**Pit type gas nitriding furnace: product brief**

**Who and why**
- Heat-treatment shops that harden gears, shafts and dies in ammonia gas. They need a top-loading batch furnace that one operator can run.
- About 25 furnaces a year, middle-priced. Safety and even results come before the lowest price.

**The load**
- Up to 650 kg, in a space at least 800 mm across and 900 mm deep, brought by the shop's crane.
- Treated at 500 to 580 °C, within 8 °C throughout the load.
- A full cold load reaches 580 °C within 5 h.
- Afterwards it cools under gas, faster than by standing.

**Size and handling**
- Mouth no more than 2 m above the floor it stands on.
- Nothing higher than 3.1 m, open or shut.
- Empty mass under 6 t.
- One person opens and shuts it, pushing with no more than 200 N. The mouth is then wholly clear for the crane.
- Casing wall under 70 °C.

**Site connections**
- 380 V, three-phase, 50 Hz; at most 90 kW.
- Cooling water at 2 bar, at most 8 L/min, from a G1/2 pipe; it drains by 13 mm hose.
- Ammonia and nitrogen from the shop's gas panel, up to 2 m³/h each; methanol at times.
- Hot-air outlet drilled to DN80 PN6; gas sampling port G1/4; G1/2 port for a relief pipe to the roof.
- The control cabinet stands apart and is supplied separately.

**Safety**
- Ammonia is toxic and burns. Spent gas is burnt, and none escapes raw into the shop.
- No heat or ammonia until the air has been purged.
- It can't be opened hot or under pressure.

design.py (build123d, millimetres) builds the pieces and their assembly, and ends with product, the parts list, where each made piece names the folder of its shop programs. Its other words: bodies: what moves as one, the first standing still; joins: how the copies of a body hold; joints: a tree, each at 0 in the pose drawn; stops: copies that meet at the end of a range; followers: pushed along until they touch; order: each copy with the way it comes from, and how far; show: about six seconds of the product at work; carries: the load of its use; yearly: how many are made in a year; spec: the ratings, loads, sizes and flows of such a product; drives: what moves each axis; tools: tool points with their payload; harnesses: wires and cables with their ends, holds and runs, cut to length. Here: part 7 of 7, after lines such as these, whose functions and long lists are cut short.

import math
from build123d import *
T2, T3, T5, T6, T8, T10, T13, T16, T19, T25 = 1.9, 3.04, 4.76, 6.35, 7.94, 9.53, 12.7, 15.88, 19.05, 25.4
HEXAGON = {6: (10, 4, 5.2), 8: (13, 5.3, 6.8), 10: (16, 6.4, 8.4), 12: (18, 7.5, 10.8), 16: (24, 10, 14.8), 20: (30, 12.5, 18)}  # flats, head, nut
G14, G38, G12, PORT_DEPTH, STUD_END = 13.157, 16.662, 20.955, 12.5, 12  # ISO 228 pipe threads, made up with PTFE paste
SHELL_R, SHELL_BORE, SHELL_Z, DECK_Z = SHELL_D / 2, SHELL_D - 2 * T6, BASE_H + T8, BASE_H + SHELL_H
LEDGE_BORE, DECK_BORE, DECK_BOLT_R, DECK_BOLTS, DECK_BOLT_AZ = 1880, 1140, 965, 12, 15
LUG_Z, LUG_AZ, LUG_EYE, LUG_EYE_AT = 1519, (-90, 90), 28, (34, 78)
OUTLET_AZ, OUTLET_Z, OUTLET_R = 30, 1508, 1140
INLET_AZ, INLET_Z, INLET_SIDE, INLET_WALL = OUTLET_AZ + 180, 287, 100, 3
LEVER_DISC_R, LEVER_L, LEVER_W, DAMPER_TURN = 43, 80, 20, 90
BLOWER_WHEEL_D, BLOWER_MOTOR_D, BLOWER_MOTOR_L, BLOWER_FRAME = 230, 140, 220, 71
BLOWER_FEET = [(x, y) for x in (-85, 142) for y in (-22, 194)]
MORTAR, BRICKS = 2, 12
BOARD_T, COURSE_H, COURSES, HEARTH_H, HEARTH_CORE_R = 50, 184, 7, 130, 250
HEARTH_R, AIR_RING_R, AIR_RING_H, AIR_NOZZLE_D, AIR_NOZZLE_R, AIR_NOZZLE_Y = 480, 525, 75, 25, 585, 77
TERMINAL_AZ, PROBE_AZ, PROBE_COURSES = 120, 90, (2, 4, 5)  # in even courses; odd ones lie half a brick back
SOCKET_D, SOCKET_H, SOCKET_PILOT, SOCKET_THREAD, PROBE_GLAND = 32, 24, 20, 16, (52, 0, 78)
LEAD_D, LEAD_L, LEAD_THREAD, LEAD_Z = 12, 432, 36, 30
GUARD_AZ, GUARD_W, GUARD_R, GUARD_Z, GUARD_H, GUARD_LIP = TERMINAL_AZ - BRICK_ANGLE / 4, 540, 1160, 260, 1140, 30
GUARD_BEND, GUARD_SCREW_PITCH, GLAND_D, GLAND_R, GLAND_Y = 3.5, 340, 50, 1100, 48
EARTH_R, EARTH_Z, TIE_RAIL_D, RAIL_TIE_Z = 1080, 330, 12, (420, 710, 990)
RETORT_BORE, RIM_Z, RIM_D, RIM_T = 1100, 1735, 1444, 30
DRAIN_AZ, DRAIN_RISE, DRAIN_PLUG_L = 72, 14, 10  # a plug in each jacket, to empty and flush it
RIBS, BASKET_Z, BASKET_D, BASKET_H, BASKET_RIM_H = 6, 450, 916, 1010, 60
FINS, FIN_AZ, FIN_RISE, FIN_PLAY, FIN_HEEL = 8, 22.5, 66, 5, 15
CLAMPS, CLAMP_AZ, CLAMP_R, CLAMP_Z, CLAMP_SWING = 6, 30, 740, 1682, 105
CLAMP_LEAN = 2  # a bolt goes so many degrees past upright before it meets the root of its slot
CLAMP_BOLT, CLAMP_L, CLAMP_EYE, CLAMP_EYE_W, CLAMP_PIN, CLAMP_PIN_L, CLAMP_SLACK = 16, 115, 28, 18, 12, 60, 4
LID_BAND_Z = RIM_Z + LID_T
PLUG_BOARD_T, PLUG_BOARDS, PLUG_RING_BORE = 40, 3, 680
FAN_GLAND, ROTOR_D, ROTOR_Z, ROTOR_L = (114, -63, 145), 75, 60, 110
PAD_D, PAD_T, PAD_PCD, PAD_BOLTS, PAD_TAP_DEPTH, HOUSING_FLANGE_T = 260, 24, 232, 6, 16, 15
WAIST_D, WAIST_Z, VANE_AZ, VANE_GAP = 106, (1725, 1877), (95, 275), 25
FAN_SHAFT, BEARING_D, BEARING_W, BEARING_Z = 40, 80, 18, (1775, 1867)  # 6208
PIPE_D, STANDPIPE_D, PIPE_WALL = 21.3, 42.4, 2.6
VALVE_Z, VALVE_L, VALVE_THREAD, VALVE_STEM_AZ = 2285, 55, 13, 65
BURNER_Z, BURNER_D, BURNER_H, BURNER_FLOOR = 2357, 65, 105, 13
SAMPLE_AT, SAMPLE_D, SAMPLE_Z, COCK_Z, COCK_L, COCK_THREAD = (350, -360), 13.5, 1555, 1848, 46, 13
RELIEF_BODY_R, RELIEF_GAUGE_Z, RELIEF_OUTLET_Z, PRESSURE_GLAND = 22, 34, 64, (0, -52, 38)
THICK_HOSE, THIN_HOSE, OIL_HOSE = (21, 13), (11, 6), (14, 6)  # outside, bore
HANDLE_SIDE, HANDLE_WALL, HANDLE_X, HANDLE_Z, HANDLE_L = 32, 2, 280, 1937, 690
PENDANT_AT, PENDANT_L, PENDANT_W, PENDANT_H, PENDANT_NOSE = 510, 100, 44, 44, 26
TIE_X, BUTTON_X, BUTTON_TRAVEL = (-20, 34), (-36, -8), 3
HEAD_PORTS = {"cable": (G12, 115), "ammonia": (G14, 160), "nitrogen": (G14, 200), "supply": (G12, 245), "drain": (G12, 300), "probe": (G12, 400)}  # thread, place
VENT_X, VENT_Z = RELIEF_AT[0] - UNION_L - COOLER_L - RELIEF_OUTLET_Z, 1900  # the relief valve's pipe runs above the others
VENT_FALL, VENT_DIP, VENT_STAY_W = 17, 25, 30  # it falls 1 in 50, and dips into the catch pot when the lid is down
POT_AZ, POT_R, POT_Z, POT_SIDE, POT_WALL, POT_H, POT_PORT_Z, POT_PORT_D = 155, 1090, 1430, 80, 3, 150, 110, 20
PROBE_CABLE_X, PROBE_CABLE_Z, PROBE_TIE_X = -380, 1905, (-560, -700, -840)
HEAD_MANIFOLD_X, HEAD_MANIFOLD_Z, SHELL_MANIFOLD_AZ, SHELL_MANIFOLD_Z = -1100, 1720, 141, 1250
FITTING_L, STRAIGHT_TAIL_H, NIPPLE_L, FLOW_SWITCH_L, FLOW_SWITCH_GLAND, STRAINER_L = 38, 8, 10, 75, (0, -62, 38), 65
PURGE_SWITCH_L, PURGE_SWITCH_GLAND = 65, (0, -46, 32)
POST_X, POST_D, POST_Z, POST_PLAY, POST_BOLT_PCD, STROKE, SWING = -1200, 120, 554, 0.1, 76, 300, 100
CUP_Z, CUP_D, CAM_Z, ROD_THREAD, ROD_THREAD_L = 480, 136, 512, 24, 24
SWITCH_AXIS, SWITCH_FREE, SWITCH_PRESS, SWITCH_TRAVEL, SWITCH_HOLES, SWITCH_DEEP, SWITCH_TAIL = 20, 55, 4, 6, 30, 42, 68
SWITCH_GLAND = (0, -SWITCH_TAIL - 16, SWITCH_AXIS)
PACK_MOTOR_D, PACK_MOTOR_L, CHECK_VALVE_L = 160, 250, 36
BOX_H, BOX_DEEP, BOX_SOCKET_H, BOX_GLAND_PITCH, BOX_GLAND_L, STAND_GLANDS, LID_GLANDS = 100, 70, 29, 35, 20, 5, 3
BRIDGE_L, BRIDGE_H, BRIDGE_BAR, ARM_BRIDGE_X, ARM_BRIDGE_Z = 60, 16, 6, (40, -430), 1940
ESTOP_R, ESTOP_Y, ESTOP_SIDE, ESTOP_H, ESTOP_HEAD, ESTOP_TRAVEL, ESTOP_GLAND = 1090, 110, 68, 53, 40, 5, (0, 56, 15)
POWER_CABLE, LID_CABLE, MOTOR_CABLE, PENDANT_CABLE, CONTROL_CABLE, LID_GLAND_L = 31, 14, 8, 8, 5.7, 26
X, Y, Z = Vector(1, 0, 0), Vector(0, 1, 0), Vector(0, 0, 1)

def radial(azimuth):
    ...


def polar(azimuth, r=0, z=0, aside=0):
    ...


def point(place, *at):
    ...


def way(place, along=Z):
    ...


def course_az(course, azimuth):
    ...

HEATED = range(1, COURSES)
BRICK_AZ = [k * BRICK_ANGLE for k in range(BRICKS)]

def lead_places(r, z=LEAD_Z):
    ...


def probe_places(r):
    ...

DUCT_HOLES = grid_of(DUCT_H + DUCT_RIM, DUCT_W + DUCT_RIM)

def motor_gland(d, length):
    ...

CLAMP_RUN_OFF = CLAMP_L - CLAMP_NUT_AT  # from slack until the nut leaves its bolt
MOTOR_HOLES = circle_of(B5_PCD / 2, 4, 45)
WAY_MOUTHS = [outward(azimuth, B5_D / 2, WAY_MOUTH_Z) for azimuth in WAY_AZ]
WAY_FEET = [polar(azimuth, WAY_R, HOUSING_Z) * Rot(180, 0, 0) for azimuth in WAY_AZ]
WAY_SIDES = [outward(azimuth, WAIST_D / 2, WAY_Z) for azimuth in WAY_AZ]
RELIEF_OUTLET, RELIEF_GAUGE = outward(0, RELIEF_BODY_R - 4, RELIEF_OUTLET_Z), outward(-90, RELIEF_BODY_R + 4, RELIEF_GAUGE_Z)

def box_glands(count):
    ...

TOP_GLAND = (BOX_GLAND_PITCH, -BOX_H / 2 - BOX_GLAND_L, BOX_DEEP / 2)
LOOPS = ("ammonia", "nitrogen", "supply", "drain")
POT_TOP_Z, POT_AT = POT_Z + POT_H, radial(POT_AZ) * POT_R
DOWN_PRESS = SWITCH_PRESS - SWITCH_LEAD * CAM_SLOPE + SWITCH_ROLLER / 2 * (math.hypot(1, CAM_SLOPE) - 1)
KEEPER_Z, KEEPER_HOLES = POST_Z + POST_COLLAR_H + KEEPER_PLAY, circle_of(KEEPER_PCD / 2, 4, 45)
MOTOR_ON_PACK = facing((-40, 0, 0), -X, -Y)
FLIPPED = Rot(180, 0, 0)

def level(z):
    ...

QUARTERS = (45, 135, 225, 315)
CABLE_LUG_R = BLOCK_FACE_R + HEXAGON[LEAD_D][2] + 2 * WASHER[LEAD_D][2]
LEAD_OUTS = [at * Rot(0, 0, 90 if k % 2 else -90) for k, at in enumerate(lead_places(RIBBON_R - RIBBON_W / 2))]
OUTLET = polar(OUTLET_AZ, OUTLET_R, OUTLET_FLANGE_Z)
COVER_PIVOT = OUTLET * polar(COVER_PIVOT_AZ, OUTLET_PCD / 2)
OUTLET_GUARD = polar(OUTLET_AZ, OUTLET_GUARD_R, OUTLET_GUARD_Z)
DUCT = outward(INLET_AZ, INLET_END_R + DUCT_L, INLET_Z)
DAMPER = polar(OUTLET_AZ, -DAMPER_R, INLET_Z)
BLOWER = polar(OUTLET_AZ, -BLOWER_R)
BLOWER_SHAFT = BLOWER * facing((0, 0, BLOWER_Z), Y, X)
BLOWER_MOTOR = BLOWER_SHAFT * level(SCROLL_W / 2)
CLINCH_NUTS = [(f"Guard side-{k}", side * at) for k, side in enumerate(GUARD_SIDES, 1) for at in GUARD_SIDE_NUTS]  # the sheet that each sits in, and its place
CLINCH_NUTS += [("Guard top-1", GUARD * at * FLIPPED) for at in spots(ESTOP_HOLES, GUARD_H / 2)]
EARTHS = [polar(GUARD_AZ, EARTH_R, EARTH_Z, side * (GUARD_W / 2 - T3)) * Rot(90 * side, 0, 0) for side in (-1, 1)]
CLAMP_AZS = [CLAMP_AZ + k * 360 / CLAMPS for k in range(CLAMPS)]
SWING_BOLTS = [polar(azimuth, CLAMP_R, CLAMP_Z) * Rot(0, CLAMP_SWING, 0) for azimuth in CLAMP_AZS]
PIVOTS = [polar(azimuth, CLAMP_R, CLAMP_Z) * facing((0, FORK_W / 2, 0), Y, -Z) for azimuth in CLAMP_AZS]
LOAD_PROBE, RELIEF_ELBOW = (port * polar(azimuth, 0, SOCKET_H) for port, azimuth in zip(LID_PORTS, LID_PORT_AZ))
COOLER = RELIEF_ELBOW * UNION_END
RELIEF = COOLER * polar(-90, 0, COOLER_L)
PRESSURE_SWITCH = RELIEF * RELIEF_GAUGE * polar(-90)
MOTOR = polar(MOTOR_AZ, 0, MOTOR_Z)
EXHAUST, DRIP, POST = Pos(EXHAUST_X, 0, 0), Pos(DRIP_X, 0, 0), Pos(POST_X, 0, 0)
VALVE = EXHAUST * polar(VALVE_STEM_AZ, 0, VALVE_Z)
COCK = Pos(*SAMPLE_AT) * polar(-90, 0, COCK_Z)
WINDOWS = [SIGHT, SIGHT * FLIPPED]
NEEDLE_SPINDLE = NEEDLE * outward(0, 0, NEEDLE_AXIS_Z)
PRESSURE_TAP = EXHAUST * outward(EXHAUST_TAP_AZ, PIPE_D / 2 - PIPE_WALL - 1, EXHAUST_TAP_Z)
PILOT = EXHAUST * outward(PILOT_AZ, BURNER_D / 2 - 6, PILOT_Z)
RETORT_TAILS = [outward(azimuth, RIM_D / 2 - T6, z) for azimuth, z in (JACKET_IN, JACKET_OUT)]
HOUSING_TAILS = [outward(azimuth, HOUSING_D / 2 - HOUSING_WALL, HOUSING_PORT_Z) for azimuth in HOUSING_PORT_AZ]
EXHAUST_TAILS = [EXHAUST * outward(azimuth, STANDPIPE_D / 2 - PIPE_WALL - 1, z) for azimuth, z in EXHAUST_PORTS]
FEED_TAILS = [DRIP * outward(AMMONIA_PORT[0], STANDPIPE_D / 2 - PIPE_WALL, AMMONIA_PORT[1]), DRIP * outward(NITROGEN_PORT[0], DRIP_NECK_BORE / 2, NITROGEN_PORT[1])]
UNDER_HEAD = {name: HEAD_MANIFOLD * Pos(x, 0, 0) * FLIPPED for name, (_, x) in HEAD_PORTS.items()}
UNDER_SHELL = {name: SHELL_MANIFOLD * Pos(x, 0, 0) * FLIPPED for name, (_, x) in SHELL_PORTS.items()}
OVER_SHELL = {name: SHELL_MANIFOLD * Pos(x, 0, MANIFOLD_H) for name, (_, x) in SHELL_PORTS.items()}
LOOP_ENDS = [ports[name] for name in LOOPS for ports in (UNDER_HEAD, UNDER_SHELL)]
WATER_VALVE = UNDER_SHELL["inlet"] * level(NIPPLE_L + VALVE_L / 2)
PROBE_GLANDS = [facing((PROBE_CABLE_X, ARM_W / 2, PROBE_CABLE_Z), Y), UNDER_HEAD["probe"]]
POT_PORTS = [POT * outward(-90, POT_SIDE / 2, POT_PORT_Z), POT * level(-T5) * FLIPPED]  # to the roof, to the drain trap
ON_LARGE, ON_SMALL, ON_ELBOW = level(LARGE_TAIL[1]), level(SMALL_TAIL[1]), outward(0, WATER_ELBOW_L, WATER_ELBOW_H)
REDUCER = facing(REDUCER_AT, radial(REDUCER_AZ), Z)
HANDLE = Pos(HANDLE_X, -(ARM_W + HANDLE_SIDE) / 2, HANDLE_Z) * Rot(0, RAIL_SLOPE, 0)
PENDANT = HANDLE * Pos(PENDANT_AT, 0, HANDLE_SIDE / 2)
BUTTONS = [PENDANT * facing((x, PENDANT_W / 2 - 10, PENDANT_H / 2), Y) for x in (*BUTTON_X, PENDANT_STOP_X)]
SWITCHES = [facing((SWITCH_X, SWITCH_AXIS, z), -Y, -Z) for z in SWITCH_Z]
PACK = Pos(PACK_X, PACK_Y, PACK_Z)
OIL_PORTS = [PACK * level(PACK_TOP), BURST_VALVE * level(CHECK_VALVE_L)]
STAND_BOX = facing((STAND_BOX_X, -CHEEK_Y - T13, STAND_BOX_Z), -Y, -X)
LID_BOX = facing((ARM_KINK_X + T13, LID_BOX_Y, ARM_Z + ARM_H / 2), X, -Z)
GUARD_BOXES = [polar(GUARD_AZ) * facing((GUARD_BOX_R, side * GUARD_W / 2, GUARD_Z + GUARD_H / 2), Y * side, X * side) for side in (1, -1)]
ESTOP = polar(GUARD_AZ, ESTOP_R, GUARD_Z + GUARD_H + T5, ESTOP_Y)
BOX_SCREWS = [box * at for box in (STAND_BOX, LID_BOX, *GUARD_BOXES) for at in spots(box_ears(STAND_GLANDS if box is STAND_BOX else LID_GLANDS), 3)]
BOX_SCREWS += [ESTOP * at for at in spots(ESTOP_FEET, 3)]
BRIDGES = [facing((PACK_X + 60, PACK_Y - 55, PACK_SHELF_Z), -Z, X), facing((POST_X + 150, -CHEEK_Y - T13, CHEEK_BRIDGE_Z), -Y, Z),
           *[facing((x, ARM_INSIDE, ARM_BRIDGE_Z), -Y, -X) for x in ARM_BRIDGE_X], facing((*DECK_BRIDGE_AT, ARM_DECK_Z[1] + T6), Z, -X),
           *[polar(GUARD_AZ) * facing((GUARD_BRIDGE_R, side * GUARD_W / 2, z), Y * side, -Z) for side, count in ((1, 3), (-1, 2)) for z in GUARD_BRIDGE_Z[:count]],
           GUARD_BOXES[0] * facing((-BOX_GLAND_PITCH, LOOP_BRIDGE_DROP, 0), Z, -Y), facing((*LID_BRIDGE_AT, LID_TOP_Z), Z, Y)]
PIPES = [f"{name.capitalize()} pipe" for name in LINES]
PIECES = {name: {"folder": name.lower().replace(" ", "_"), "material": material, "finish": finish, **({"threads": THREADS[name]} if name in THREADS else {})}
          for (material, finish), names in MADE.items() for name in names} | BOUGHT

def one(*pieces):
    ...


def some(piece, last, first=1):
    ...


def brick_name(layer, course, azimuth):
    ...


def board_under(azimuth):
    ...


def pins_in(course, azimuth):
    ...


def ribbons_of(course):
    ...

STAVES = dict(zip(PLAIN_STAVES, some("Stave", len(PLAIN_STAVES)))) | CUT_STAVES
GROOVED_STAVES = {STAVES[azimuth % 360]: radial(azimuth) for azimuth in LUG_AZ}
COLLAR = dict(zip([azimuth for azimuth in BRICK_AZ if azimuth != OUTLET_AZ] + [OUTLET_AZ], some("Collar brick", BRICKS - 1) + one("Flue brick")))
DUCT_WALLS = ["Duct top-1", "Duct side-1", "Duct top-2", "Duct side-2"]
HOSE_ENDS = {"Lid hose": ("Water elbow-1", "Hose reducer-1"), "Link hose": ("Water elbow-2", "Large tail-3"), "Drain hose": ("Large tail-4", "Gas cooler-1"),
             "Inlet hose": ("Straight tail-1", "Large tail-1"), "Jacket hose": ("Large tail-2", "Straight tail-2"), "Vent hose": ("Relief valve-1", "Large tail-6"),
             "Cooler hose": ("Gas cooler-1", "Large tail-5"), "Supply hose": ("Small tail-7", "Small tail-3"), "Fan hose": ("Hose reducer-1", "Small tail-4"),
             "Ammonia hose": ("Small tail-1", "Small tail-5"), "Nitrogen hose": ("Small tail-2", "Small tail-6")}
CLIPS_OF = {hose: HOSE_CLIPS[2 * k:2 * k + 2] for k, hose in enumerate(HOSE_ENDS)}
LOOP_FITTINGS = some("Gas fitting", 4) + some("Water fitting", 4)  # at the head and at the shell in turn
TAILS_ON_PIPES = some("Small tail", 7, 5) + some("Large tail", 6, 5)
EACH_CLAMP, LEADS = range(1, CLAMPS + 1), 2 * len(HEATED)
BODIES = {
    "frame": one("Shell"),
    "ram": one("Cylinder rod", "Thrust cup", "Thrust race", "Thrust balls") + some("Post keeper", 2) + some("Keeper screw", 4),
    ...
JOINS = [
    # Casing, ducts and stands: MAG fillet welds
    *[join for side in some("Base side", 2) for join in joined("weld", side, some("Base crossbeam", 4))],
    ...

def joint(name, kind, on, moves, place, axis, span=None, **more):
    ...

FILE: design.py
JOINTS = [
    joint("lift", "slide", "frame", "ram", POST * level(CUP_Z), Z, [0, STROKE]),
    joint("swing", "hinge", "ram", "lid", POST * level(POST_Z), Z, [0, SWING], after={"lift": STROKE}),  # upright; 130 N m of friction in the bushes keeps it where it is left
    joint("fan", "hinge", "lid", "fan", level(BEARING_Z[1]), -Z),  # runs the way in which drag tightens the impeller's nut
    joint("blower", "hinge", "frame", "blower wheel", BLOWER_SHAFT, -Z),
    joint("basket", "slide", "frame", "basket", level(BASKET_Z), Z, [0, RIM_Z - BASKET_Z + 100], after={"lift": STROKE, "swing": SWING}, comes_out=True, holds_by="hand"),  # a crane lifts it
    joint("damper", "hinge", "frame", "damper", DAMPER, Z, [0, DAMPER_TURN], holds_by=one("Wing screw", "Damper lever")),
    joint("outlet cover", "hinge", "frame", "outlet cover", COVER_PIVOT * level(T13), Z, holds_by=one("Wave washer", "Outlet cover")),
    joint("exhaust valve", "hinge", "lid", "exhaust lever", VALVE, X, [0, 90], holds_by=one("Exhaust valve", "Exhaust valve lever")),
    joint("water valve", "hinge", "frame", "water lever", WATER_VALVE, -X, [0, 90], holds_by=one("Water valve", "Water valve lever")),
    joint("sample cock", "hinge", "lid", "sample lever", COCK, -X, [0, 90], holds_by=one("Sample cock", "Sample cock lever")),
    joint("drip valve", "screw", "lid", "needle", NEEDLE_SPINDLE, Z, [0, 1440], pitch=0.5),
    *[joint(f"clamp {k}", "hinge", "frame", f"swing bolt {k}", at, -Y, [0, CLAMP_SWING + CLAMP_LEAN], holds_by="hand") for k, at in zip(EACH_CLAMP, SWING_BOLTS)],
    *[joint(f"nut {k}", "screw", f"swing bolt {k}", f"clamp nut {k}", at * level(LID_BAND_Z - CLAMP_Z), -Z, [-180 * CLAMP_RUN_OFF, 180 * CLAMP_SLACK], pitch=2,
            after={f"clamp {k}": CLAMP_SWING}, comes_out=True) for k, at in zip(EACH_CLAMP, SWING_BOLTS)],
    joint("lid down switch", "slide", "frame", "plunger 1", SWITCHES[0] * Pos(0, SWITCH_FREE, SWITCH_AXIS), -Y, [-DOWN_PRESS, SWITCH_TRAVEL - DOWN_PRESS]),
    joint("lid up switch", "slide", "frame", "plunger 2", SWITCHES[1] * Pos(0, SWITCH_FREE, SWITCH_AXIS), -Y, [0, SWITCH_TRAVEL]),
    joint("emergency stop", "slide", "frame", "stop button", ESTOP * level(ESTOP_H), -Z, [0, ESTOP_TRAVEL]),
    *[joint(name, "slide", "lid", f"button {k + 1}", BUTTONS[k], -Z, [0, BUTTON_TRAVEL]) for k, name in enumerate(("raise button", "lower button", "pendant emergency stop"))],
]

STOPS = [
    {"joint": "swing", "at": 0, "between": ["Guide key-1", "Swing buffer-1"]},
    {"joint": "swing", "at": SWING, "between": ["Guide key-1", "Swing buffer-2"]},
    {"joint": "basket", "at": 0, "between": one("Basket floor", "Support rib")},
    *[{"joint": "lift", "at": at, "between": one("Cylinder rod", "Cylinder barrel")} for at in (0, STROKE)],
    *[{"joint": "damper", "at": at, "between": one("Damper lever", "Wing screw")} for at in (0, DAMPER_TURN)],
    *[{"joint": f"clamp {k}", "at": at, "between": [f"Swing bolt-{k}", other]} for k in EACH_CLAMP for at, other in ((0, f"Clamp fork-{k}"), (CLAMP_SWING + CLAMP_LEAN, "Lid flange-1"))],
]


def put(names, source=None, travel=150):
    names = [names] if isinstance(names, str) else list(names)
    return {"put": names, **({"from": source, "travel": travel} if source else {})}


def each(names, places, travel=150):
    """One step a copy, each along the z of its place."""
    return [put(name, way(place), travel) for name, place in zip(names, places)]


def sideways(names, out, asides):
    """Under something: in from the side, then along its own axis."""
    return [{"put": [name], "path": [out, aside]} for name, aside in zip(names, asides)]


def by_hand(names, how):
    return [{"put": [name], "in_place": how} for name in names]


def hosed(hose):
    return by_hand(one(hose), "threaded") + [{"put": [clip], "along": f"{hose}-1"} for clip in CLIPS_OF[hose]]


def group(name, *steps):
    return {"group": name, "steps": list(steps)}


def clinched(sheet):
    return group(sheet.lower(), put(sheet), *[put(f"Clinch nut-{k}", way(at), 10) for k, (copy, at) in enumerate(CLINCH_NUTS, 1) if copy == sheet])


def course_laid(course):
    bricks = put([brick_name(layer, course, azimuth) for layer in ("backing", "brick") for azimuth in BRICK_AZ], Z, DEEP)
    first, *others = ribbons_of(course)
    heater = [group(f"heater {course}", put(first), *[put(length, Z, COURSE_H) for length in others]), put(f"@heater {course}", Z, DEEP),
              *[put(pins_in(course, azimuth), -radial(course_az(course, azimuth)), 200) for azimuth in BRICK_AZ]]
    return [bricks, *(heater if course in HEATED else []), put(f"Mortar bed-{course + 1}", Z, DEEP)]


def at_terminals(piece, travel, before=0, count=2):
    """So many copies at the terminals of each ring."""
    return [put([f"{piece}-{before + count * course - k}" for course in courses for k in range(count)], radial(course_az(courses[0], TERMINAL_AZ)), travel) for courses in ALTERNATE]


def lead_fitted(k, place):
    """Anchor and packing go on the rod at the bench."""
    return [group(f"lead {k}", put(f"Lead out-{k}"), put(f"Lead anchor-{k}", way(place)), put(f"Rod packing-{k}", -way(place), LEAD_L)), put(f"@lead {k}", way(place), 600)]


DEEP = 1800  # from above the shell
INLET_WAY, GUARD_WAY, OUTLET_WAY = radial(INLET_AZ), radial(GUARD_AZ), radial(OUTLET_AZ)
OFF_FEET = [way(BLOWER, Y * math.copysign(250, y)) for _, y in BLOWER_FEET]
ALTERNATE = [HEATED[0::2], HEATED[1::2]]  # courses whose bricks stand over each other

ORDER = [
    # Casing
    put("Base side-1"), put(some("Base crossbeam", 4), -Y), put("Base side-2", -Y), put("Floor plate-1", Z), put("Shell-1", Z),
    *[put(lug, radial(azimuth)) for lug, azimuth in zip(some("Lifting lug", 2), LUG_AZ)], *[put(rib, -radial(azimuth)) for rib, azimuth in zip(some("Lug rib", 2), LUG_AZ)],
    group("outlet", put("Outlet elbow-1"), put("Outlet stub-1", -OUTLET_WAY), put("Outlet riser-1", Z), put("Outlet flange-1", Z)), put("@outlet", OUTLET_WAY), put("Outlet guard floor-1", OUTLET_WAY),
    group("inlet", put("Inlet pipe-1"), put("Damper pad-1", Z), put("Damper spindle-1", Z), put("Damper blade-1", -INLET_WAY),
          *[put(wall, INLET_WAY, 300) for wall in DUCT_WALLS[:1]], *[put(wall, way(DUCT, radial(90 * k))) for k, wall in enumerate(DUCT_WALLS) if k],
          put("Duct flange-1", INLET_WAY), put("Damper lever-1", Z), put("Wing screw-1", Z)),
    put("@inlet", INLET_WAY),
    *each(some("Probe socket", 3), probe_places(0)), *at_terminals("Terminal pad", 50, count=1), put("Pot bracket-1", radial(POT_AZ)),
    *map(clinched, some("Guard side", 2) + one("Guard top")), *[put(side, GUARD_WAY) for side in some("@guard side", 2)],
    put("@guard top-1", Z), put("Gland plate-1", -Z), put("Tie rail-1", GUARD_WAY), *each(some("Earth stud", 2), EARTHS),
    *each(some("Tie bridge", 11, 6), BRIDGES[5:], 50), *[put(name, radial(SHELL_MANIFOLD_AZ)) for name in one("Manifold pad", "Shell manifold")],
    group("lift stand", put("Stand foot-1"), put("Stand cheek-1", Z), put("Switch plate-1", Z), put(some("Stand shelf", 2) + one("Gate plate"), Y, 300),
          put("Post boss-1", Z), put("Post boss-2", Z), put(some("Swing stop", 2), Z), put("Stand cheek-2", Y), put("Pack shelf-1", -Y), put(some("Pack leg", 2), -Z),
          *each(some("Tie bridge", 2), BRIDGES)),
    put("@lift stand", -X),
    # Lining and heaters
    *[{"put": [board_under(azimuth)], "path": [Z * 2 * BOARD_T, radial(azimuth) * -100, Z * DEEP]} for azimuth in QUARTERS],
    *[{"put": [stave], "path": [out * -100, Z * DEEP]} for stave, out in GROOVED_STAVES.items()],
    put([stave for stave in STAVES.values() if stave not in GROOVED_STAVES], Z, DEEP), put(one("Hearth core") + some("Hearth brick", BRICKS) + some("Air brick", BRICKS), Z, DEEP),
    *[step for course in range(COURSES) for step in course_laid(course)],
    *at_terminals("Lead packing", 600), *at_terminals("Lead tube", 600), *[step for k, at in enumerate(LEAD_OUTS, 1) for step in lead_fitted(k, at)],
    *at_terminals("Terminal block", 150, count=1), *[step for piece in ("Block washer", "Block screw", "Terminal washer", "Terminal nut") for step in at_terminals(piece, 150)],
    *at_terminals("Terminal washer", 150, LEADS),
    put(COLLAR.values(), Z, 400), put(some("Roof board", 4), Z), put(some("Deck ledge", 2), Z), put("Deck-1", Z), put(some("Deck bolt", DECK_BOLTS), Z),
    # Retort: its jacket is welded shut as a ring of its own, from the open bore and from outside, and is tried with water before it goes on the wall
    group("retort jacket", put("Seat ring-1"), put("Jacket inner band-1", Z), put("Jacket baffle-1", Z), put("Jacket outer band-1", Z), put("Retort flange-1", Z),
          *each(some("Large tail", 2), RETORT_TAILS), *map(put, some("Clamp fork", CLAMPS), map(radial, CLAMP_AZS)), put("Drain plug-1", radial(DRAIN_AZ))),
    group("retort", put("Retort head-1"), put("Retort plug-1", -Z), put(some("Support rib", RIBS), Z, 300), put("Retort wall-1", Z), put("@retort jacket", Z)),
    put("@retort", Z, DEEP), put(some("Deck bolt", DECK_BOLTS + CLAMPS, DECK_BOLTS + 1), Z),
    *[group(f"clamp {k}", put(f"Swing bolt-{k}"), put(f"Clamp nut-{k}", way(at), 60)) for k, at in zip(EACH_CLAMP, SWING_BOLTS)], *[put(f"@clamp {k}", Z) for k in EACH_CLAMP],
    *each(some("Pivot bolt", CLAMPS), PIVOTS, 70), *each(some("Pivot nut", CLAMPS), [at * FLIPPED for at in PIVOTS], 70),
    group("guide", put("Guide cylinder-1"), put("Guide band-1", -Z), put("Guide band-2", Z), put(some("Guide fin", FINS), Z)), put("@guide", Z, DEEP), put("Lid seal-1", Z),
    group("basket", put("Basket floor-1"), put("Basket wall-1", Z), put("Basket rim-1", Z)), put("@basket", Z, DEEP),
    # Lift
    put("Post bush-1", Z), put("Post bush-2", Z), put(some("Post wiper", 2), Z), put(some("Grease nipple", 2), -X),
    group("ram", put(one("Cylinder barrel", "Cylinder rod")), put("Thrust cup-1", Z), put(one("Thrust race", "Thrust balls", "Thrust washer"), Z)),
    {"put": ["@ram"], "path": [[0, 0, 5], [0, -50, 0], [-400, 0, 0]]}, put(some("Cylinder bolt", 4), Z, 60),
    put(some("Swing buffer", 2), Z, 120), put("Post-1", Z, 1300), put("Post keeper-1", -Y, 60), put("Post keeper-2", Y, 60),
    *sideways(some("Keeper screw", 4), Z * 17, [Y * math.copysign(50, y) for _, y in KEEPER_HOLES]),
    put("Guide key-1", -X), put(some("Key screw", 3), -X), put("Lift guard-1", -X), put(some("Lift guard screw", 4), -X),
    *[put([f"Limit switch-{k}", f"Switch plunger-{k}"], -X) for k in (1, 2)], put(some("Switch screw", 4), -Y, 60),
    put("Power pack-1", Z), put(some("Motor bolt", 6, 5), -Z, 60),
    put(one("Burst valve", "Breather"), -X, 30), *each(some("Oil fitting", 2), OIL_PORTS, 30),
    # Lid
    group("rotor", put("Fan shaft-1"), put(["Bearing inner ring-1", "Bearing outer ring-1"], -Z, 300), put(["Bearing inner ring-2", "Bearing outer ring-2"], Z)),
    group("bearing unit", put("Bearing housing-1"), *each(some("Sealing plug", 4), WAY_FEET + WAY_SIDES, 20), *map(put, some("Water vane", 2), map(radial, VANE_AZ)), put("Housing jacket-1", -Z, 200),
          *each(some("Small tail", 4, 3), HOUSING_TAILS), put("Housing flange-1", -Z),
          put("Lip seal-1", Z, 200), put("Upper lip seal-1", Z, 200), put("@rotor", Z, 400), put("Preload washer-1", Z), put("Circlip-1", Z), *each(one("Oiler elbow", "Bleed plug"), WAY_MOUTHS)),
    # The lid's jacket, too, is welded shut as a ring of its own, with all four seams in the open, and is tried with water
    group("lid jacket", put("Lid flange-1"), put("Lid inner band-1", Z), put("Water baffle-1", Z), put("Lid outer band-1", Z), put("Lid jacket cover-1", Z), put(some("Socket", 2), Z),
          put("Drain plug-2", radial(DRAIN_AZ))),
    group("exhaust", put("Exhaust pipe-1"), put("Jacket foot-1", -Z, 300), put("Exhaust jacket-1", Z, 500), put("Jacket cap-1", Z),
          *each(some("Large tail", 4, 3) + one("Pressure tap"), EXHAUST_TAILS + [PRESSURE_TAP])),
    *[group(f"lid port {k}", put(f"Probe tube-{k}"), put(f"Probe socket-{k + 3}", Z)) for k in (1, 2)],
    # The plug is filled and welded shut under the lid top, from outside, before the jacket goes round it
    group("lid top", put("Lid top-1"), put("Plug collar-1", -Z)),
    group("lid", put("Plug wall-1"), put("Plug dome-1", -Z), put("Fan nozzle-1", Z), put("Shaft plug-1", Z, 200), put(some("Deflector stud", 3), -Z),
          *[put(board, Z, 300) for board in one("Plug ring") + some("Plug board", PLUG_BOARDS) + ["@lid top"]], put("@lid jacket", -Z, 300),
          put(["Fan pad-1", "Tie bridge-12", "Cooler rest-1"] + some("Hanger boss", 4), Z),
          *[put(pipe, Z, 300) for pipe in ("@exhaust", "@lid port 1", "@lid port 2", "Standpipe-1", "Sample pipe-1")], put("Standpipe cap-1", Z), *each(some("Small tail", 2), FEED_TAILS),
          put("Pad seal-1", Z), put("@bearing unit", Z, 350), put(some("Housing washer", PAD_BOLTS), Z), put(some("Housing bolt", PAD_BOLTS), Z),
          put("Impeller key-1", X, 40), *[put(name, -Z) for name in one("Impeller", "Impeller washer", "Impeller nut")], put("Split pin-1", -X, 40),
          put("Deflector-1", -Z), put(some("Deflector nut", 3), -Z), put(some("Deflector lock nut", 3), -Z),
          put(one("Fan motor", "Fan motor shaft"), Z), *sideways(some("Motor washer", 4), Z * 5, map(Vector, MOTOR_HOLES)),
          *sideways(some("Motor bolt", 4), Z * 27, map(Vector, MOTOR_HOLES)),
          put(some("Hanger stud", 4) + some("Water elbow", 2) + one("Load thermocouple", "Relief elbow", "Seal oiler"), Z, 400), put(some("Hanger nut", 4), Z), put(one("Sample cock", "Sample cock lever"), Z)),
    put("@lid", Z, 400),
    group("relief", put("Gas cooler-1"), put("Relief valve-1", way(RELIEF), 30), put("Pressure switch-1", Z, 30)), {"put": ["@relief"], "path": [way(COOLER) * 15, Z * 400]},
    # Arm
    group("arm", put("Head sleeve-1"), put("Head top-1", Z), put("Head bottom-1", -Z), put(some("Head end", 2), Y, 200), put("Head cheek-1", -Y), put("Head cheek-2", Y),
          put("Arm bulkhead-1", X), put("Arm wing-1", -Y), put("Arm wing-2", Y), put(some("Arm deck", 2), X, 350), put("Arm crossplate-1", X),
          put("Arm front-1", -Y), put("Arm back-1", Y), put("Arm end-1", X), put(some("Hanger tab", 4), Z), put(one("Handle", "Conduit"), -Y),
          *[put(pipe, Y, 300) for pipe in one(*PIPES)], put(TAILS_ON_PIPES, -Y), put(one("Pipe saddle", "Head manifold"), -Z), put("Vent stay-1", -Z, 200),
          *each(some("Tie bridge", 5, 3), BRIDGES[2:])),
    put("@arm", Z, 600), put(some("Head bolt", 4) + some("Hanger washer", 4), Z), put(some("Hanger nut", 8, 5) + some("Head dowel", 2), Z),
    # Fittings
    put(one("Exhaust valve", "Exhaust valve lever"), Z), put(one("Burner nipple", "Lower stem"), Z),
    group("burner", put("Burner cup-1"), put("Pilot tube-1", way(PILOT))), put("@burner", Z),
    group("sight feed", put("Sight body-1"),
          *each(some("Sight gasket", 2) + some("Sight glass", 2) + some("Sight gasket", 4, 3) + some("Sight ring", 2), WINDOWS * 4),
          put("Drip nozzle-1", Z), put(one("Needle valve", "Needle spindle"), Z)),
    put("@sight feed", Z),
    group("catch pot", put("Pot wall-1"), put("Pot floor-1", -Z), put("Pot top-1", Z), *each(some("Socket", 4, 3), POT_PORTS), put("Pot seal-1", Z), put("Drain trap-1", -Z)),
    put("@catch pot", -Z, 60), put(some("Pot washer", 2), Z, 60), put(some("Pot bolt", 2), Z, 60),
    put("Water nipple-1", -Z, 40), put(one("Water valve", "Water valve lever"), -Z), put(LOOP_FITTINGS + one("Lid cable gland", "Probe coupling") + ["Probe cable gland-2"], -Z, 60),
    put("Probe cable gland-1", Y, 20), put("Strainer-1", Z), put("Flow switch-1", Z), put("Purge switch-1", Z), put("Water elbow-3", Z),
    put(some("Gas check valve", 2) + some("Straight tail", 2), Z),
    *hosed("Lid hose"), put("Hose reducer-1", way(REDUCER), 60), *[step for hose in list(HOSE_ENDS)[1:] for step in hosed(hose)],
    put(one("Pendant", "Pendant stop button") + some("Pendant button", 2), Z), *by_hand(some("Cable tie", 2), "tied"),
    put("Outlet cover-1", Z), put("Wave washer-1", Z), put("Cover bolt-1", Z), *[put(nut, -Z, 20) for nut in some("Cover nut", 2)],
    *[group(f"outlet guard {k}", put(f"Outlet guard foot-{k}"), put(f"Outlet guard wall-{k}", Z), put(f"Outlet guard top-{k}", Z)) for k in (1, 2)],
    put("@outlet guard 1", way(OUTLET_GUARD, Y), 300), put("@outlet guard 2", way(OUTLET_GUARD, -Y), 300), put(some("Cover screw", 24, 19), Z),
    # Blower
    group("blower", put("Blower stand channel-1"), put(some("Blower stand web", 2), Z), put("Blower stand channel-2", Z),
          put(one("Blower base", "Blower scroll", "Blower inlet", "Blower wheel", "Blower motor"), Z),
          *sideways(some("Blower bolt", 8, 5), Z * 27, OFF_FEET), *sideways(some("Blower nut", 8, 5), -Z * 17, OFF_FEET)),
    put("Duct gasket-1", INLET_WAY), put("@blower", INLET_WAY), put(some("Blower bolt", 4), -INLET_WAY, 30),
    *sideways(some("Blower nut", 4), INLET_WAY * 13, [way(DUCT, Y * y) for _, y in DUCT_HOLES]),
    # Electrics
    *each(some("Wall thermocouple", 3), probe_places(0), 500),
    put("Stand box-1", -Y), put(some("Cover screw", 10, 9), -Y), put("Lid box-1", Z, 180), *sideways(some("Cover screw", 12, 11), X * 115, [Z * 170] * 2),
    *each(one("Service box", "Probe box"), GUARD_BOXES), put(one("Stop station", "Stop button"), Z), *each(some("Cover screw", 18, 13), BOX_SCREWS[4:]),
    put(some("Power gland", 2), -Z, 60), put(some("Gland nut", 2), Z, 20), *each(some("Earth nut", 2), EARTHS),
    *at_terminals("Terminal nut", 150, LEADS),
    *each(some("Earth nut", 4, 3), EARTHS), put("Guard cover-1", GUARD_WAY), put(some("Cover screw", 8), GUARD_WAY),
]

SHOW = [
    {"move": {"lift": STROKE}, "seconds": 0.9},
    {"move": {"swing": SWING}, "seconds": 0.9},
    {"move": {"basket": 800}, "seconds": 0.7},
    {"move": {"basket": 0}, "seconds": 0.7},
    {"move": {"swing": 0}, "seconds": 0.9},
    {"move": {"lift": 0}, "seconds": 0.7},
    {"move": {f"clamp {k}": CLAMP_SWING for k in EACH_CLAMP}, "seconds": 0.5},
    {"move": {**{f"nut {k}": 180 * CLAMP_SLACK for k in EACH_CLAMP}, "water valve": 90, "exhaust valve": 90, "damper": DAMPER_TURN, "outlet cover": 180}, "seconds": 0.7},
    {"move": {"fan": 360, "blower": 720}, "seconds": 1, "steady": True},
]


def cable_end(copy, place, at, out, by="screw"):
    return {"on": copy, "by": by, "at": point(place, *at), "out": way(place, out)}


def lug(copy, place, out):
    """A cable lug on a stud, which stands along the z of its place."""
    return {"on": copy, "by": "ring M10" if "Earth" in copy else "ring M12", "at": point(place), "out": out, "row": way(place)}


def stand_gland(k):
    return cable_end("Stand box-1", STAND_BOX, box_glands(STAND_GLANDS)[k], Y)


def lid_gland(k):
    return cable_end("Lid box-1", LID_BOX, box_glands(LID_GLANDS)[k], Y)


def guard_gland(box, k):
    return cable_end(one("Service box", "Probe box")[box], GUARD_BOXES[box], box_glands(LID_GLANDS)[k], Y)


def probe_gland(k):
    return cable_end(f"Wall thermocouple-{k}", probe_places(SHELL_R + SOCKET_H)[k - 1], PROBE_GLAND, X)


def bridge(k, bundle):
    return {"tie": f"Tie bridge-{k}", "at": point(BRIDGES[k - 1], 0, 0, BRIDGE_H + bundle / 2), "along": way(BRIDGES[k - 1], X)}


def cable(kind, start, finish, *cores):
    return {"kind": kind, "from": start, "to": finish, "cores": [[net, str(k), str(k), colour, amps] for k, (net, colour, amps) in enumerate(cores, 1)]}


def phases(name, amps):
    return [(f"{name} {phase}", colour, amps) for phase, colour in zip("UVW", ("brown", "black", "grey"))] + [("PE", "green-yellow", 0)]


def single(name, load, box, via, kind, cores, **holds):
    return {"name": name, "ends": {"load": load, "box": box}, "holds": holds, "runs": [["load", *via, "box"]], "cables": [cable(kind, "load", "box", *cores)]}


def in_guard(r, aside, z):
    return point(polar(GUARD_AZ, r, z, aside))


def terminal(course, star, out):
    """The inner stud of each pair goes to the star point, the outer one takes a phase."""
    k = 2 * course - (course % 2 != star)
    return lug(f"Lead out-{k}", lead_places(CABLE_LUG_R)[k - 1], out)


ZONES, ZONE_AMPS = {1: HEATED[:3], 2: HEATED[3:]}, 57


def star_link(zone):
    across = radial(GUARD_AZ + (90 if zone == 1 else -90))
    ends = {name: terminal(course, True, out) for name, course, out in zip("abc", ZONES[zone], (Z, -across, -Z))}
    return {"name": f"Zone {zone} star", "after": "Earth nut-2", "ends": ends, "runs": [["a", 260, "b"], ["b", 260, "c"]],
            "wires": [[f"Zone {zone} star", f"{a}.1", f"{b}.1", "16 mm2 silicone blue", ZONE_AMPS] for a, b in ("ab", "bc")]}


def feeder(zone, runs):
    aside, cores = GLAND_Y * (2 * zone - 3), phases(f"Zone {zone}", ZONE_AMPS)
    rails = {f"rail {k}": {"tie": "Tie rail-1", "at": in_guard(GLAND_R, math.copysign(TIE_RAIL_D / 2 + 11, aside), z + 20 * (zone - 1)), "along": Z}
             for k, z in enumerate(RAIL_TIE_Z[:2 * zone - 1], 1)}
    ends = {"cabinet": {"by": "open", "at": in_guard(GLAND_R, aside, GUARD_Z - 150), "out": Z},
            "strip": {"by": "strip", "at": in_guard(GLAND_R, aside, GUARD_Z + 60), "along": Z},
            **{name: terminal(course, False, Z if course == 1 else -Z) for name, course in zip("uvw", ZONES[zone])},
            "pe": lug(f"Earth stud-{zone}", EARTHS[zone - 1] * level(HEXAGON[10][2]), Z)}
    return {"name": f"Zone {zone}", "after": "Earth nut-2", "ends": ends,
            "holds": {"gland": {"by": f"Power gland-{zone}", "at": in_guard(GLAND_R, aside, GUARD_Z - 20), "along": Z}, **rails},
            "runs": [["cabinet", 130, "gland", 80, "strip", 90 + 20 * zone, "rail 1"], ["rail 1", 385, in_guard(GLAND_R + 15, 4 * aside, 490), "pe"], *runs],
            "cables": [cable("4x25 silicone cable", "cabinet", "strip", *cores) | {"d": POWER_CABLE}],
            "wires": [[net, f"strip.{k}", f"{name}.1", f"25 mm2 silicone {colour}", amps] for k, (name, (net, colour, amps)) in enumerate(zip(("u", "v", "w", "pe"), cores), 1)]}


def hose_line(name, kind, hose, ends, *via):
    """Between two crimped fittings; an end is (what it is screwed into, the fitting, its place)."""
    return {"name": name, "runs": [["start", *via, "end"]], "cables": [{"kind": f"{kind} hose {hose[0]}x{hose[1]}", "d": hose[0], "from": "start", "to": "end"}],
            "ends": {end: cable_end(copy, port, (0, 0, FITTING_L), Z, "fitting") | {"drawn": fitting} for end, (copy, fitting, port) in zip(("start", "end"), ends)}}


def hanging(start, end, bottom):
    """The way of a loop that hangs between two points."""
    return [Vector(*tuple(start + (end - start) * share)[:2], bottom + rise) for share, rise in ((0.05, 300), (0.5, 0), (0.95, 300))]


def service_loop(k, name):
    ends = list(zip(one("Head manifold", "Shell manifold"), LOOP_FITTINGS[2 * k:], LOOP_ENDS[2 * k:]))
    return hose_line(f"{name.capitalize()} loop", "EPDM", THIN_HOSE if HEAD_PORTS[name][0] == G14 else THICK_HOSE, ends, 1950, *hanging(*(point(port) for *_, port in ends), 600))


def probe_cores(name):
    return [(f"{name} K+", "green", 0), (f"{name} K-", "white", 0)]


def stop_cores(name, colours):
    return [(f"{name} {contact}", colour, 0.2) for contact, colour in zip((11, 12, 21, 22), colours)]


def pendant_cores(*colours):
    return [(net, colour, 0.2) for net, colour in zip(("+24V", "Raise", "Lower"), colours)] + stop_cores("Pendant stop", ("white", "pink", "orange", "turquoise"))


def gland_hold(copy, place):
    return {"by": copy, "at": point(place, 0, 0, LID_GLAND_L / 2), "along": way(place)}


def on_vent_pipe(x):
    return Vector(x, POT_AT.Y, VENT_Z - VENT_FALL * (x - VENT_X) / (POT_AT.X - VENT_X) + (PIPE_D + CONTROL_CABLE) / 2)


WALL_PROBES = ("Zone 1", "Limiter", "Zone 2")


def switch_cores(name):
    return [("+24V", "brown", 0.2), (f"{name} NC", "black", 0.2), (f"{name} NO", "grey", 0.2)]

# Supplies, all from the cabinet, which stands apart with isolator, breakers, overload relays, thyristors, contactors, controller, limiter and safety relay:
#   380 V three-phase, 2 x 57 A on 80 A fuses: zones 1 and 2, three 12.5 kW rings in star each, by two 4 x 25 cables through the guard's glands
#   380 V three-phase, 5.9 A: fan 2.6 A (service box, lid loop, lid box), oil pump 1.9 A and blower 1.4 A (stand box), each from its motor breaker and contactor by cores of 1 mm2 or more
#   24 V DC on a 2 A fuse: pendant with its stop, and pressure switch (lid loop), lowering valve 0.9 A and both limit switches (stand box), stop button, flow switch and purge switch (service box)
#   Type K inputs: the load's probe by its own extension cable and coupling; two zone probes and the limiter's probe through the probe box; the limiter drops both zones
#   Earth: 25 mm2 to each of the two studs on the casing; the lid by its loop's earth core to the lid box, each motor by its own core
# Interlocks; without current the gas panel's valves shut ammonia and methanol, and open nitrogen:
#   the two stops, in series on both channels, drop every contactor, the lowering valve and the gas valves; the flow switch drops the heaters, the upper limit switch the pump
#   the fan needs the lower limit switch; heaters, ammonia and methanol need that, the pressure switch, and a proved purge
#   the purge's timer runs only while the purge switch shows 1.8 m3/h of nitrogen, with the lid down, the pressure switch closed and the fan on, and ends after five volumes: 5.6 m3, 3.2 h
#   lifting the lid, or losing retort pressure or power, cancels the proof and sets the timer to zero; a purge switch that stays closed with the nitrogen shut bars the start
#   Raise needs a second proved purge after the last ammonia or methanol, the pressure switch open and the load under 150 C, so that the lid never swings hot over the hoses
# Water, 2 bar, 5 L/min, in one series circuit: valve, retort's jacket, strainer, loop, fan housing, lid's jacket, exhaust jacket, gas cooler, loop, flow switch, open drain
# Ammonia and nitrogen, to 2 m3/h each, from the gas panel: check valve, purge switch (nitrogen alone), loop, pipe, hose, standpipe
# Relief, from 25 mbar: its own port in the lid, gas cooler, valve, then hose and pipe that fall all the way into the drained catch pot, whose side port takes the pipe to the roof
# Methanol, pilot gas and manometer: the gas panel's own hoses are clipped on the three barbed tails for good when it is installed, and are tied along the arm's pipes and loops
HARNESSES = [
    {"name": "Lid",
     "ends": {"fan": cable_end("Fan motor-1", MOTOR, FAN_GLAND, -Y), "fan box": lid_gland(0),
              "pendant": cable_end("Pendant-1", PENDANT, (-PENDANT_L / 2 - PENDANT_NOSE, 0, PENDANT_H / 2), -X, "lead"), "pendant box": lid_gland(1)},
     "holds": {"pipe": {"by": "tape", "on": "Exhaust jacket-1", "at": point(EXHAUST * polar(-135, (STANDPIPE_D + PENDANT_CABLE) / 2, 2030)), "along": radial(135)},
               "front": bridge(3, PENDANT_CABLE), "rear": bridge(4, 1.2 * math.hypot(MOTOR_CABLE, PENDANT_CABLE))},
     "runs": [["pendant", 468, (630, -275, 1975), "pipe", 535, (365, 55, 2005), (300, 115, 1960), (200, 230, 1945), "front", 475, "rear", 195, "pendant box"],
              ["fan", 480, (-160, 220, 2000), "rear", 190, "fan box"]],
     "cables": [cable("4x1.5 silicone cable", "fan", "fan box", *phases("Fan", 2.6)),
                cable("7x0.75 cable", "pendant", "pendant box", *pendant_cores("brown", "black", "grey")) | {"d": PENDANT_CABLE}]},
    single("Retort pressure", cable_end("Pressure switch-1", PRESSURE_SWITCH, PRESSURE_GLAND, -Y), lid_gland(2), [365, (-260, -170, 1950), (-350, -110, 1855), "top", 415, (-385, 150, 1845), (-450, 225, 1865)],
           "2x0.75 silicone cable", [("+24V", "brown", 0.2), ("Retort sealed", "blue", 0.2)], top=bridge(12, CONTROL_CABLE)),
    {"name": "Load probe",  # unbroken from the probe's head to the coupling, and apart from the fan's cable
     "ends": {"probe": cable_end("Load thermocouple-1", LOAD_PROBE, PROBE_GLAND, X), "coupling": cable_end("Probe coupling-1", UNDER_SHELL["probe"], (0, 0, LID_GLAND_L), Z)},
     "holds": {"arm": gland_hold("Probe cable gland-1", PROBE_GLANDS[0]), "head": gland_hold("Probe cable gland-2", PROBE_GLANDS[1]),
               **{f"tie {k}": {"tie": "Vent pipe-1", "at": on_vent_pipe(x), "along": -X} for k, x in enumerate(PROBE_TIE_X, 1)}},
     "runs": [["probe", 325, (-345, 150, 1905), "arm", 270, (-420, 435, 1912), "tie 1", 141, "tie 2", 141, "tie 3", 420, (-1070, 490, 1865),
               "head", 1950, *hanging(point(UNDER_HEAD["probe"]), point(UNDER_SHELL["probe"]), 600), "coupling"]],
     "cables": [cable("2x0.5 screened robot cable", "probe", "coupling", *probe_cores("Load")) | {"d": CONTROL_CABLE}]},
    {"name": "Lid loop",
     "ends": {"plug": cable_end("Lid box-1", LID_BOX, (0, 0, BOX_DEEP + BOX_SOCKET_H), Z, "heavy-duty 12") | {"row": Z, "exit": Y}, "box": guard_gland(0, 0)},
     "holds": {"deck": bridge(5, LID_CABLE), "guard": bridge(11, LID_CABLE), "gland": gland_hold("Lid cable gland-1", UNDER_HEAD["cable"])},
     "runs": [["plug", 465, (-420, 185, 1990), (-510, 190, 2060), "deck", 625, (-900, 195, 2002), (-1000, 205, 2002), (-1060, 212, 1920), (-1078, 215, 1800),
               "gland", 2350, *hanging(point(UNDER_HEAD["cable"]), bridge(11, LID_CABLE)["at"], 220), "guard", 141, "box"]],
     "cables": [cable("12x1 screened robot cable", "plug", "box", *phases("Fan", 2.6), *pendant_cores("red", "blue", "violet"), ("Retort sealed", "yellow", 0.2)) | {"d": LID_CABLE}]},
    *[service_loop(k, name) for k, name in enumerate(LOOPS)],
    {"name": "Interlocks",
     "ends": {"stop": cable_end("Stop station-1", ESTOP, ESTOP_GLAND, Y), "stop box": guard_gland(0, 1),
              "flow": cable_end("Flow switch-1", OVER_SHELL["drain"], FLOW_SWITCH_GLAND, -Y), "flow box": guard_gland(0, 2),
              "purge": cable_end("Purge switch-1", OVER_SHELL["nitrogen"], PURGE_SWITCH_GLAND, -Y), "purge box": cable_end("Service box-1", GUARD_BOXES[0], TOP_GLAND, -Y)},
     "holds": {name: bridge(k, 2 * CONTROL_CABLE) for k, name in enumerate(("low", "middle", "high"), 6)},
     "runs": [["stop", 320, in_guard(1115, 290, 1400), "high", 252, "middle", 252, "low", 265, in_guard(1100, 300, 640), "stop box"], ["flow", 360, "high"],
              ["low", 195, in_guard(1115, 320, 665), "flow box"], ["purge", 325, "high"], ["high", 345, "purge box"]],
     "cables": [cable("4x0.75 cable", "stop", "stop box", *[(f"Stop {contact}", colour, 0.2) for contact, colour in zip((11, 12, 21, 22), ("brown", "blue", "black", "grey"))]),
                cable("2x0.75 cable", "flow", "flow box", ("+24V", "brown", 0.2), ("Water flows", "blue", 0.2)),
                cable("2x0.75 cable", "purge", "purge box", ("+24V", "brown", 0.2), ("Nitrogen flows", "blue", 0.2))]},
    {"name": "Wall probes",
     "ends": {f"probe {k}": probe_gland(k) for k in (2, 3)} | {f"box {k}": guard_gland(1, 3 - k) for k in (2, 3)},
     "holds": {"low": bridge(9, 2 * CONTROL_CABLE), "high": bridge(10, CONTROL_CABLE)},
     "runs": [["probe 3", 565, "high", 252, "low", 315, in_guard(1130, -340, 650), "box 3"], ["probe 2", 320, "low", 270, in_guard(1100, -320, 640), "box 2"]],
     "cables": [cable("2x0.5 screened cable", f"probe {k}", f"box {k}", *probe_cores(WALL_PROBES[k - 1])) for k in (2, 3)]},
    single("Lowest probe", probe_gland(1), guard_gland(1, 2), [370, in_guard(1020, -370, 510), in_guard(1025, -310, 600)], "2x0.5 screened cable", probe_cores(WALL_PROBES[0])),
    single("Blower", cable_end("Blower motor-1", BLOWER_MOTOR, motor_gland(BLOWER_MOTOR_D, BLOWER_MOTOR_L), Y), stand_gland(0),
           [565, (-1455, -610, 260), (-1460, -480, 170), "shelf", 635, (-1130, -250, 180), (-1050, -160, 280), "cheek", 195],
           "4x1.5 cable", phases("Blower", 1.4), shelf=bridge(1, MOTOR_CABLE), cheek=bridge(2, MOTOR_CABLE)),
    single("Lowering valve", cable_end("Power pack-1", PACK, (0, 100, 28), Z), stand_gland(1), [475, (-1330, -160, 395), (-1220, -155, 440)],
           "2x0.75 cable", [("Valve", "brown", 0.9), ("0V", "blue", 0.9)]),
    single("Oil pump", cable_end("Power pack-1", PACK * MOTOR_ON_PACK, motor_gland(PACK_MOTOR_D, PACK_MOTOR_L), Y), stand_gland(2), [535, (-1420, -180, 440), (-1250, -160, 500)],
           "4x1.5 cable", phases("Pump", 1.9)),
    single("Lid down", cable_end("Limit switch-1", SWITCHES[0], SWITCH_GLAND, -Y), stand_gland(3), [445, (-1445, -50, 550), (-1380, -150, 590), (-1280, -160, 600)],
           "3x0.75 cable", switch_cores("Down")),
    single("Lid up", cable_end("Limit switch-2", SWITCHES[1], SWITCH_GLAND, -Y), stand_gland(4), [415, (-1445, -50, 775), (-1390, -140, 680), (-1315, -158, 640)],
           "3x0.75 cable", switch_cores("Up")),
    hose_line("Oil line", "hydraulic", OIL_HOSE, zip(one("Power pack", "Burst valve"), some("Oil fitting", 2), OIL_PORTS),
              810, (-1400, -190, 520), (-1450, -90, 420), (-1475, -35, 200), (-1425, -8, 85)),
    feeder(1, [["rail 1", 300, in_guard(1070, -120, 480), "u"], ["rail 1", 285, in_guard(1055, 50, 485), "v"], ["rail 1", 385, "w"]]),
    feeder(2, [["rail 1", 292, "rail 2", 282, "rail 3", 360, "w"], ["rail 2", 290, "u"], ["rail 3", 285, in_guard(1060, -50, 1055), "v"]]),
    *map(star_link, ZONES),
]

FITTING_MOUTH = (0, 0, FITTING_L - 2)

product = {
    "name": "Pit gas nitriding furnace, 75 kW, 650 C",
    "yearly": 25,
    "pieces": PIECES,
    "bodies": BODIES,
    "joins": JOINS,
    "joints": JOINTS,
    "stops": STOPS,
    "followers": [{"joint": name, "between": [f"Switch plunger-{k + 1}", "Thrust cup-1"], "toward": -1} for k, name in enumerate(("lid down switch", "lid up switch"))],
    "drives": [
        {"joint": "lift", "by": one("Cylinder barrel", "Cylinder rod"), "rated": 15600, "peak": 18700, "speed": 20, "brake": True},
        {"joint": "fan", "by": one("Fan motor", "Fan motor shaft"), "rated": 7.4, "peak": 17, "speed": 1420 * 6, "brake": False},
        {"joint": "blower", "by": one("Blower motor", "Blower wheel"), "rated": 1.9, "peak": 4.2, "speed": 2800 * 6, "brake": False},
    ],
    "tools": [{"on": "Basket floor-1", "at": [0, 0, BASKET_Z + T13], "payload_kg": 750}],
    "carries": [{"on": one("Basket floor"), "newtons": 7360}],
    "harnesses": HARNESSES,
    "order": ORDER,
    "show": SHOW,
    "spec": {
        "grams": 4_700_000,
        "size": [None, None, BURNER_Z + BURNER_H], "volts": 380, "watts": 75_000,
        "mates": [["Bearing housing-1", "IEC 90 B5 input", point(MOTOR), Z], ["Fan motor-1", "IEC 90 B5 motor", point(MOTOR), -Z],
                  ["Bearing housing-1", "housing seat 6208"], ["Fan shaft-1", "shaft seat 6208"], ["Fan shaft-1", "keyed shaft 25"], ["Impeller-1", "keyed hub 25"],
                  ["Socket-1", "G1/2 port"], ["Socket-3", "G1/2 port"], ["Sample cock-1", "G1/4 port", point(COCK, 0, 0, COCK_L / 2), Z]],
        "work": [{"drive": "lift", "by": "fluid", "out": "lift", "travel": STROKE, "newtons": 1000, "rated": 15600}],  # over the weight, to free the lid from its seal
        "loads": [{"in": "Retort wall-1", "bar": 0.04}, {"in": "Lid outer band-1", "bar": 2}, {"in": "Jacket outer band-1", "bar": 2}, {"joint": "fan", "newton_metres": 17},
                  {"on": "Handle-1", "newtons": 500, "way": -Y, "at": point(HANDLE, HANDLE_L, 0, 0)}, {"joint": "swing", "newton_metres": 1100}],  # a full pull against the stop
        "hot": {**{copy: 750 for course in HEATED for copy in ribbons_of(course)}, "Retort wall-1": 650, "Burner cup-1": 400, "Burner nipple-1": 150},
        "flows": [  # gas and water are parted at the hose loops between the two manifolds
            {"of": "ammonia", "bar": 0.02, "bore": 3.5, "in": point(UNDER_HEAD["ammonia"], *FITTING_MOUTH), "out": point(EXHAUST, 0, 0, BURNER_Z),
             "open": {"exhaust valve": 90}, "shut": {"exhaust valve": 0}},
            {"of": "ammonia", "bar": 0.005, "bore": 9, "in": point(RELIEF * RELIEF_OUTLET * ON_LARGE), "out": point(POT_PORTS[0], 0, 0, SOCKET_H - 2)},  # from the relief valve on
            {"of": "water", "bar": 2, "bore": 3.5, "in": point(UNDER_HEAD["supply"], *FITTING_MOUTH), "out": point(UNDER_HEAD["drain"], *FITTING_MOUTH)},
            {"of": "water", "bar": 2, "bore": 7, "in": point(WATER_VALVE, 0, 0, VALVE_L / 2 - 2), "out": point(UNDER_SHELL["supply"], *FITTING_MOUTH),
             "open": {"water valve": 90}, "shut": {"water valve": 0}},
            {"of": "air", "bar": 0.008, "bore": AIR_NOZZLE_D, "in": point(DUCT), "out": point(OUTLET), "open": {"damper": DAMPER_TURN, "outlet cover": 180}},  # 24 nozzles side by side
        ],
    },
}
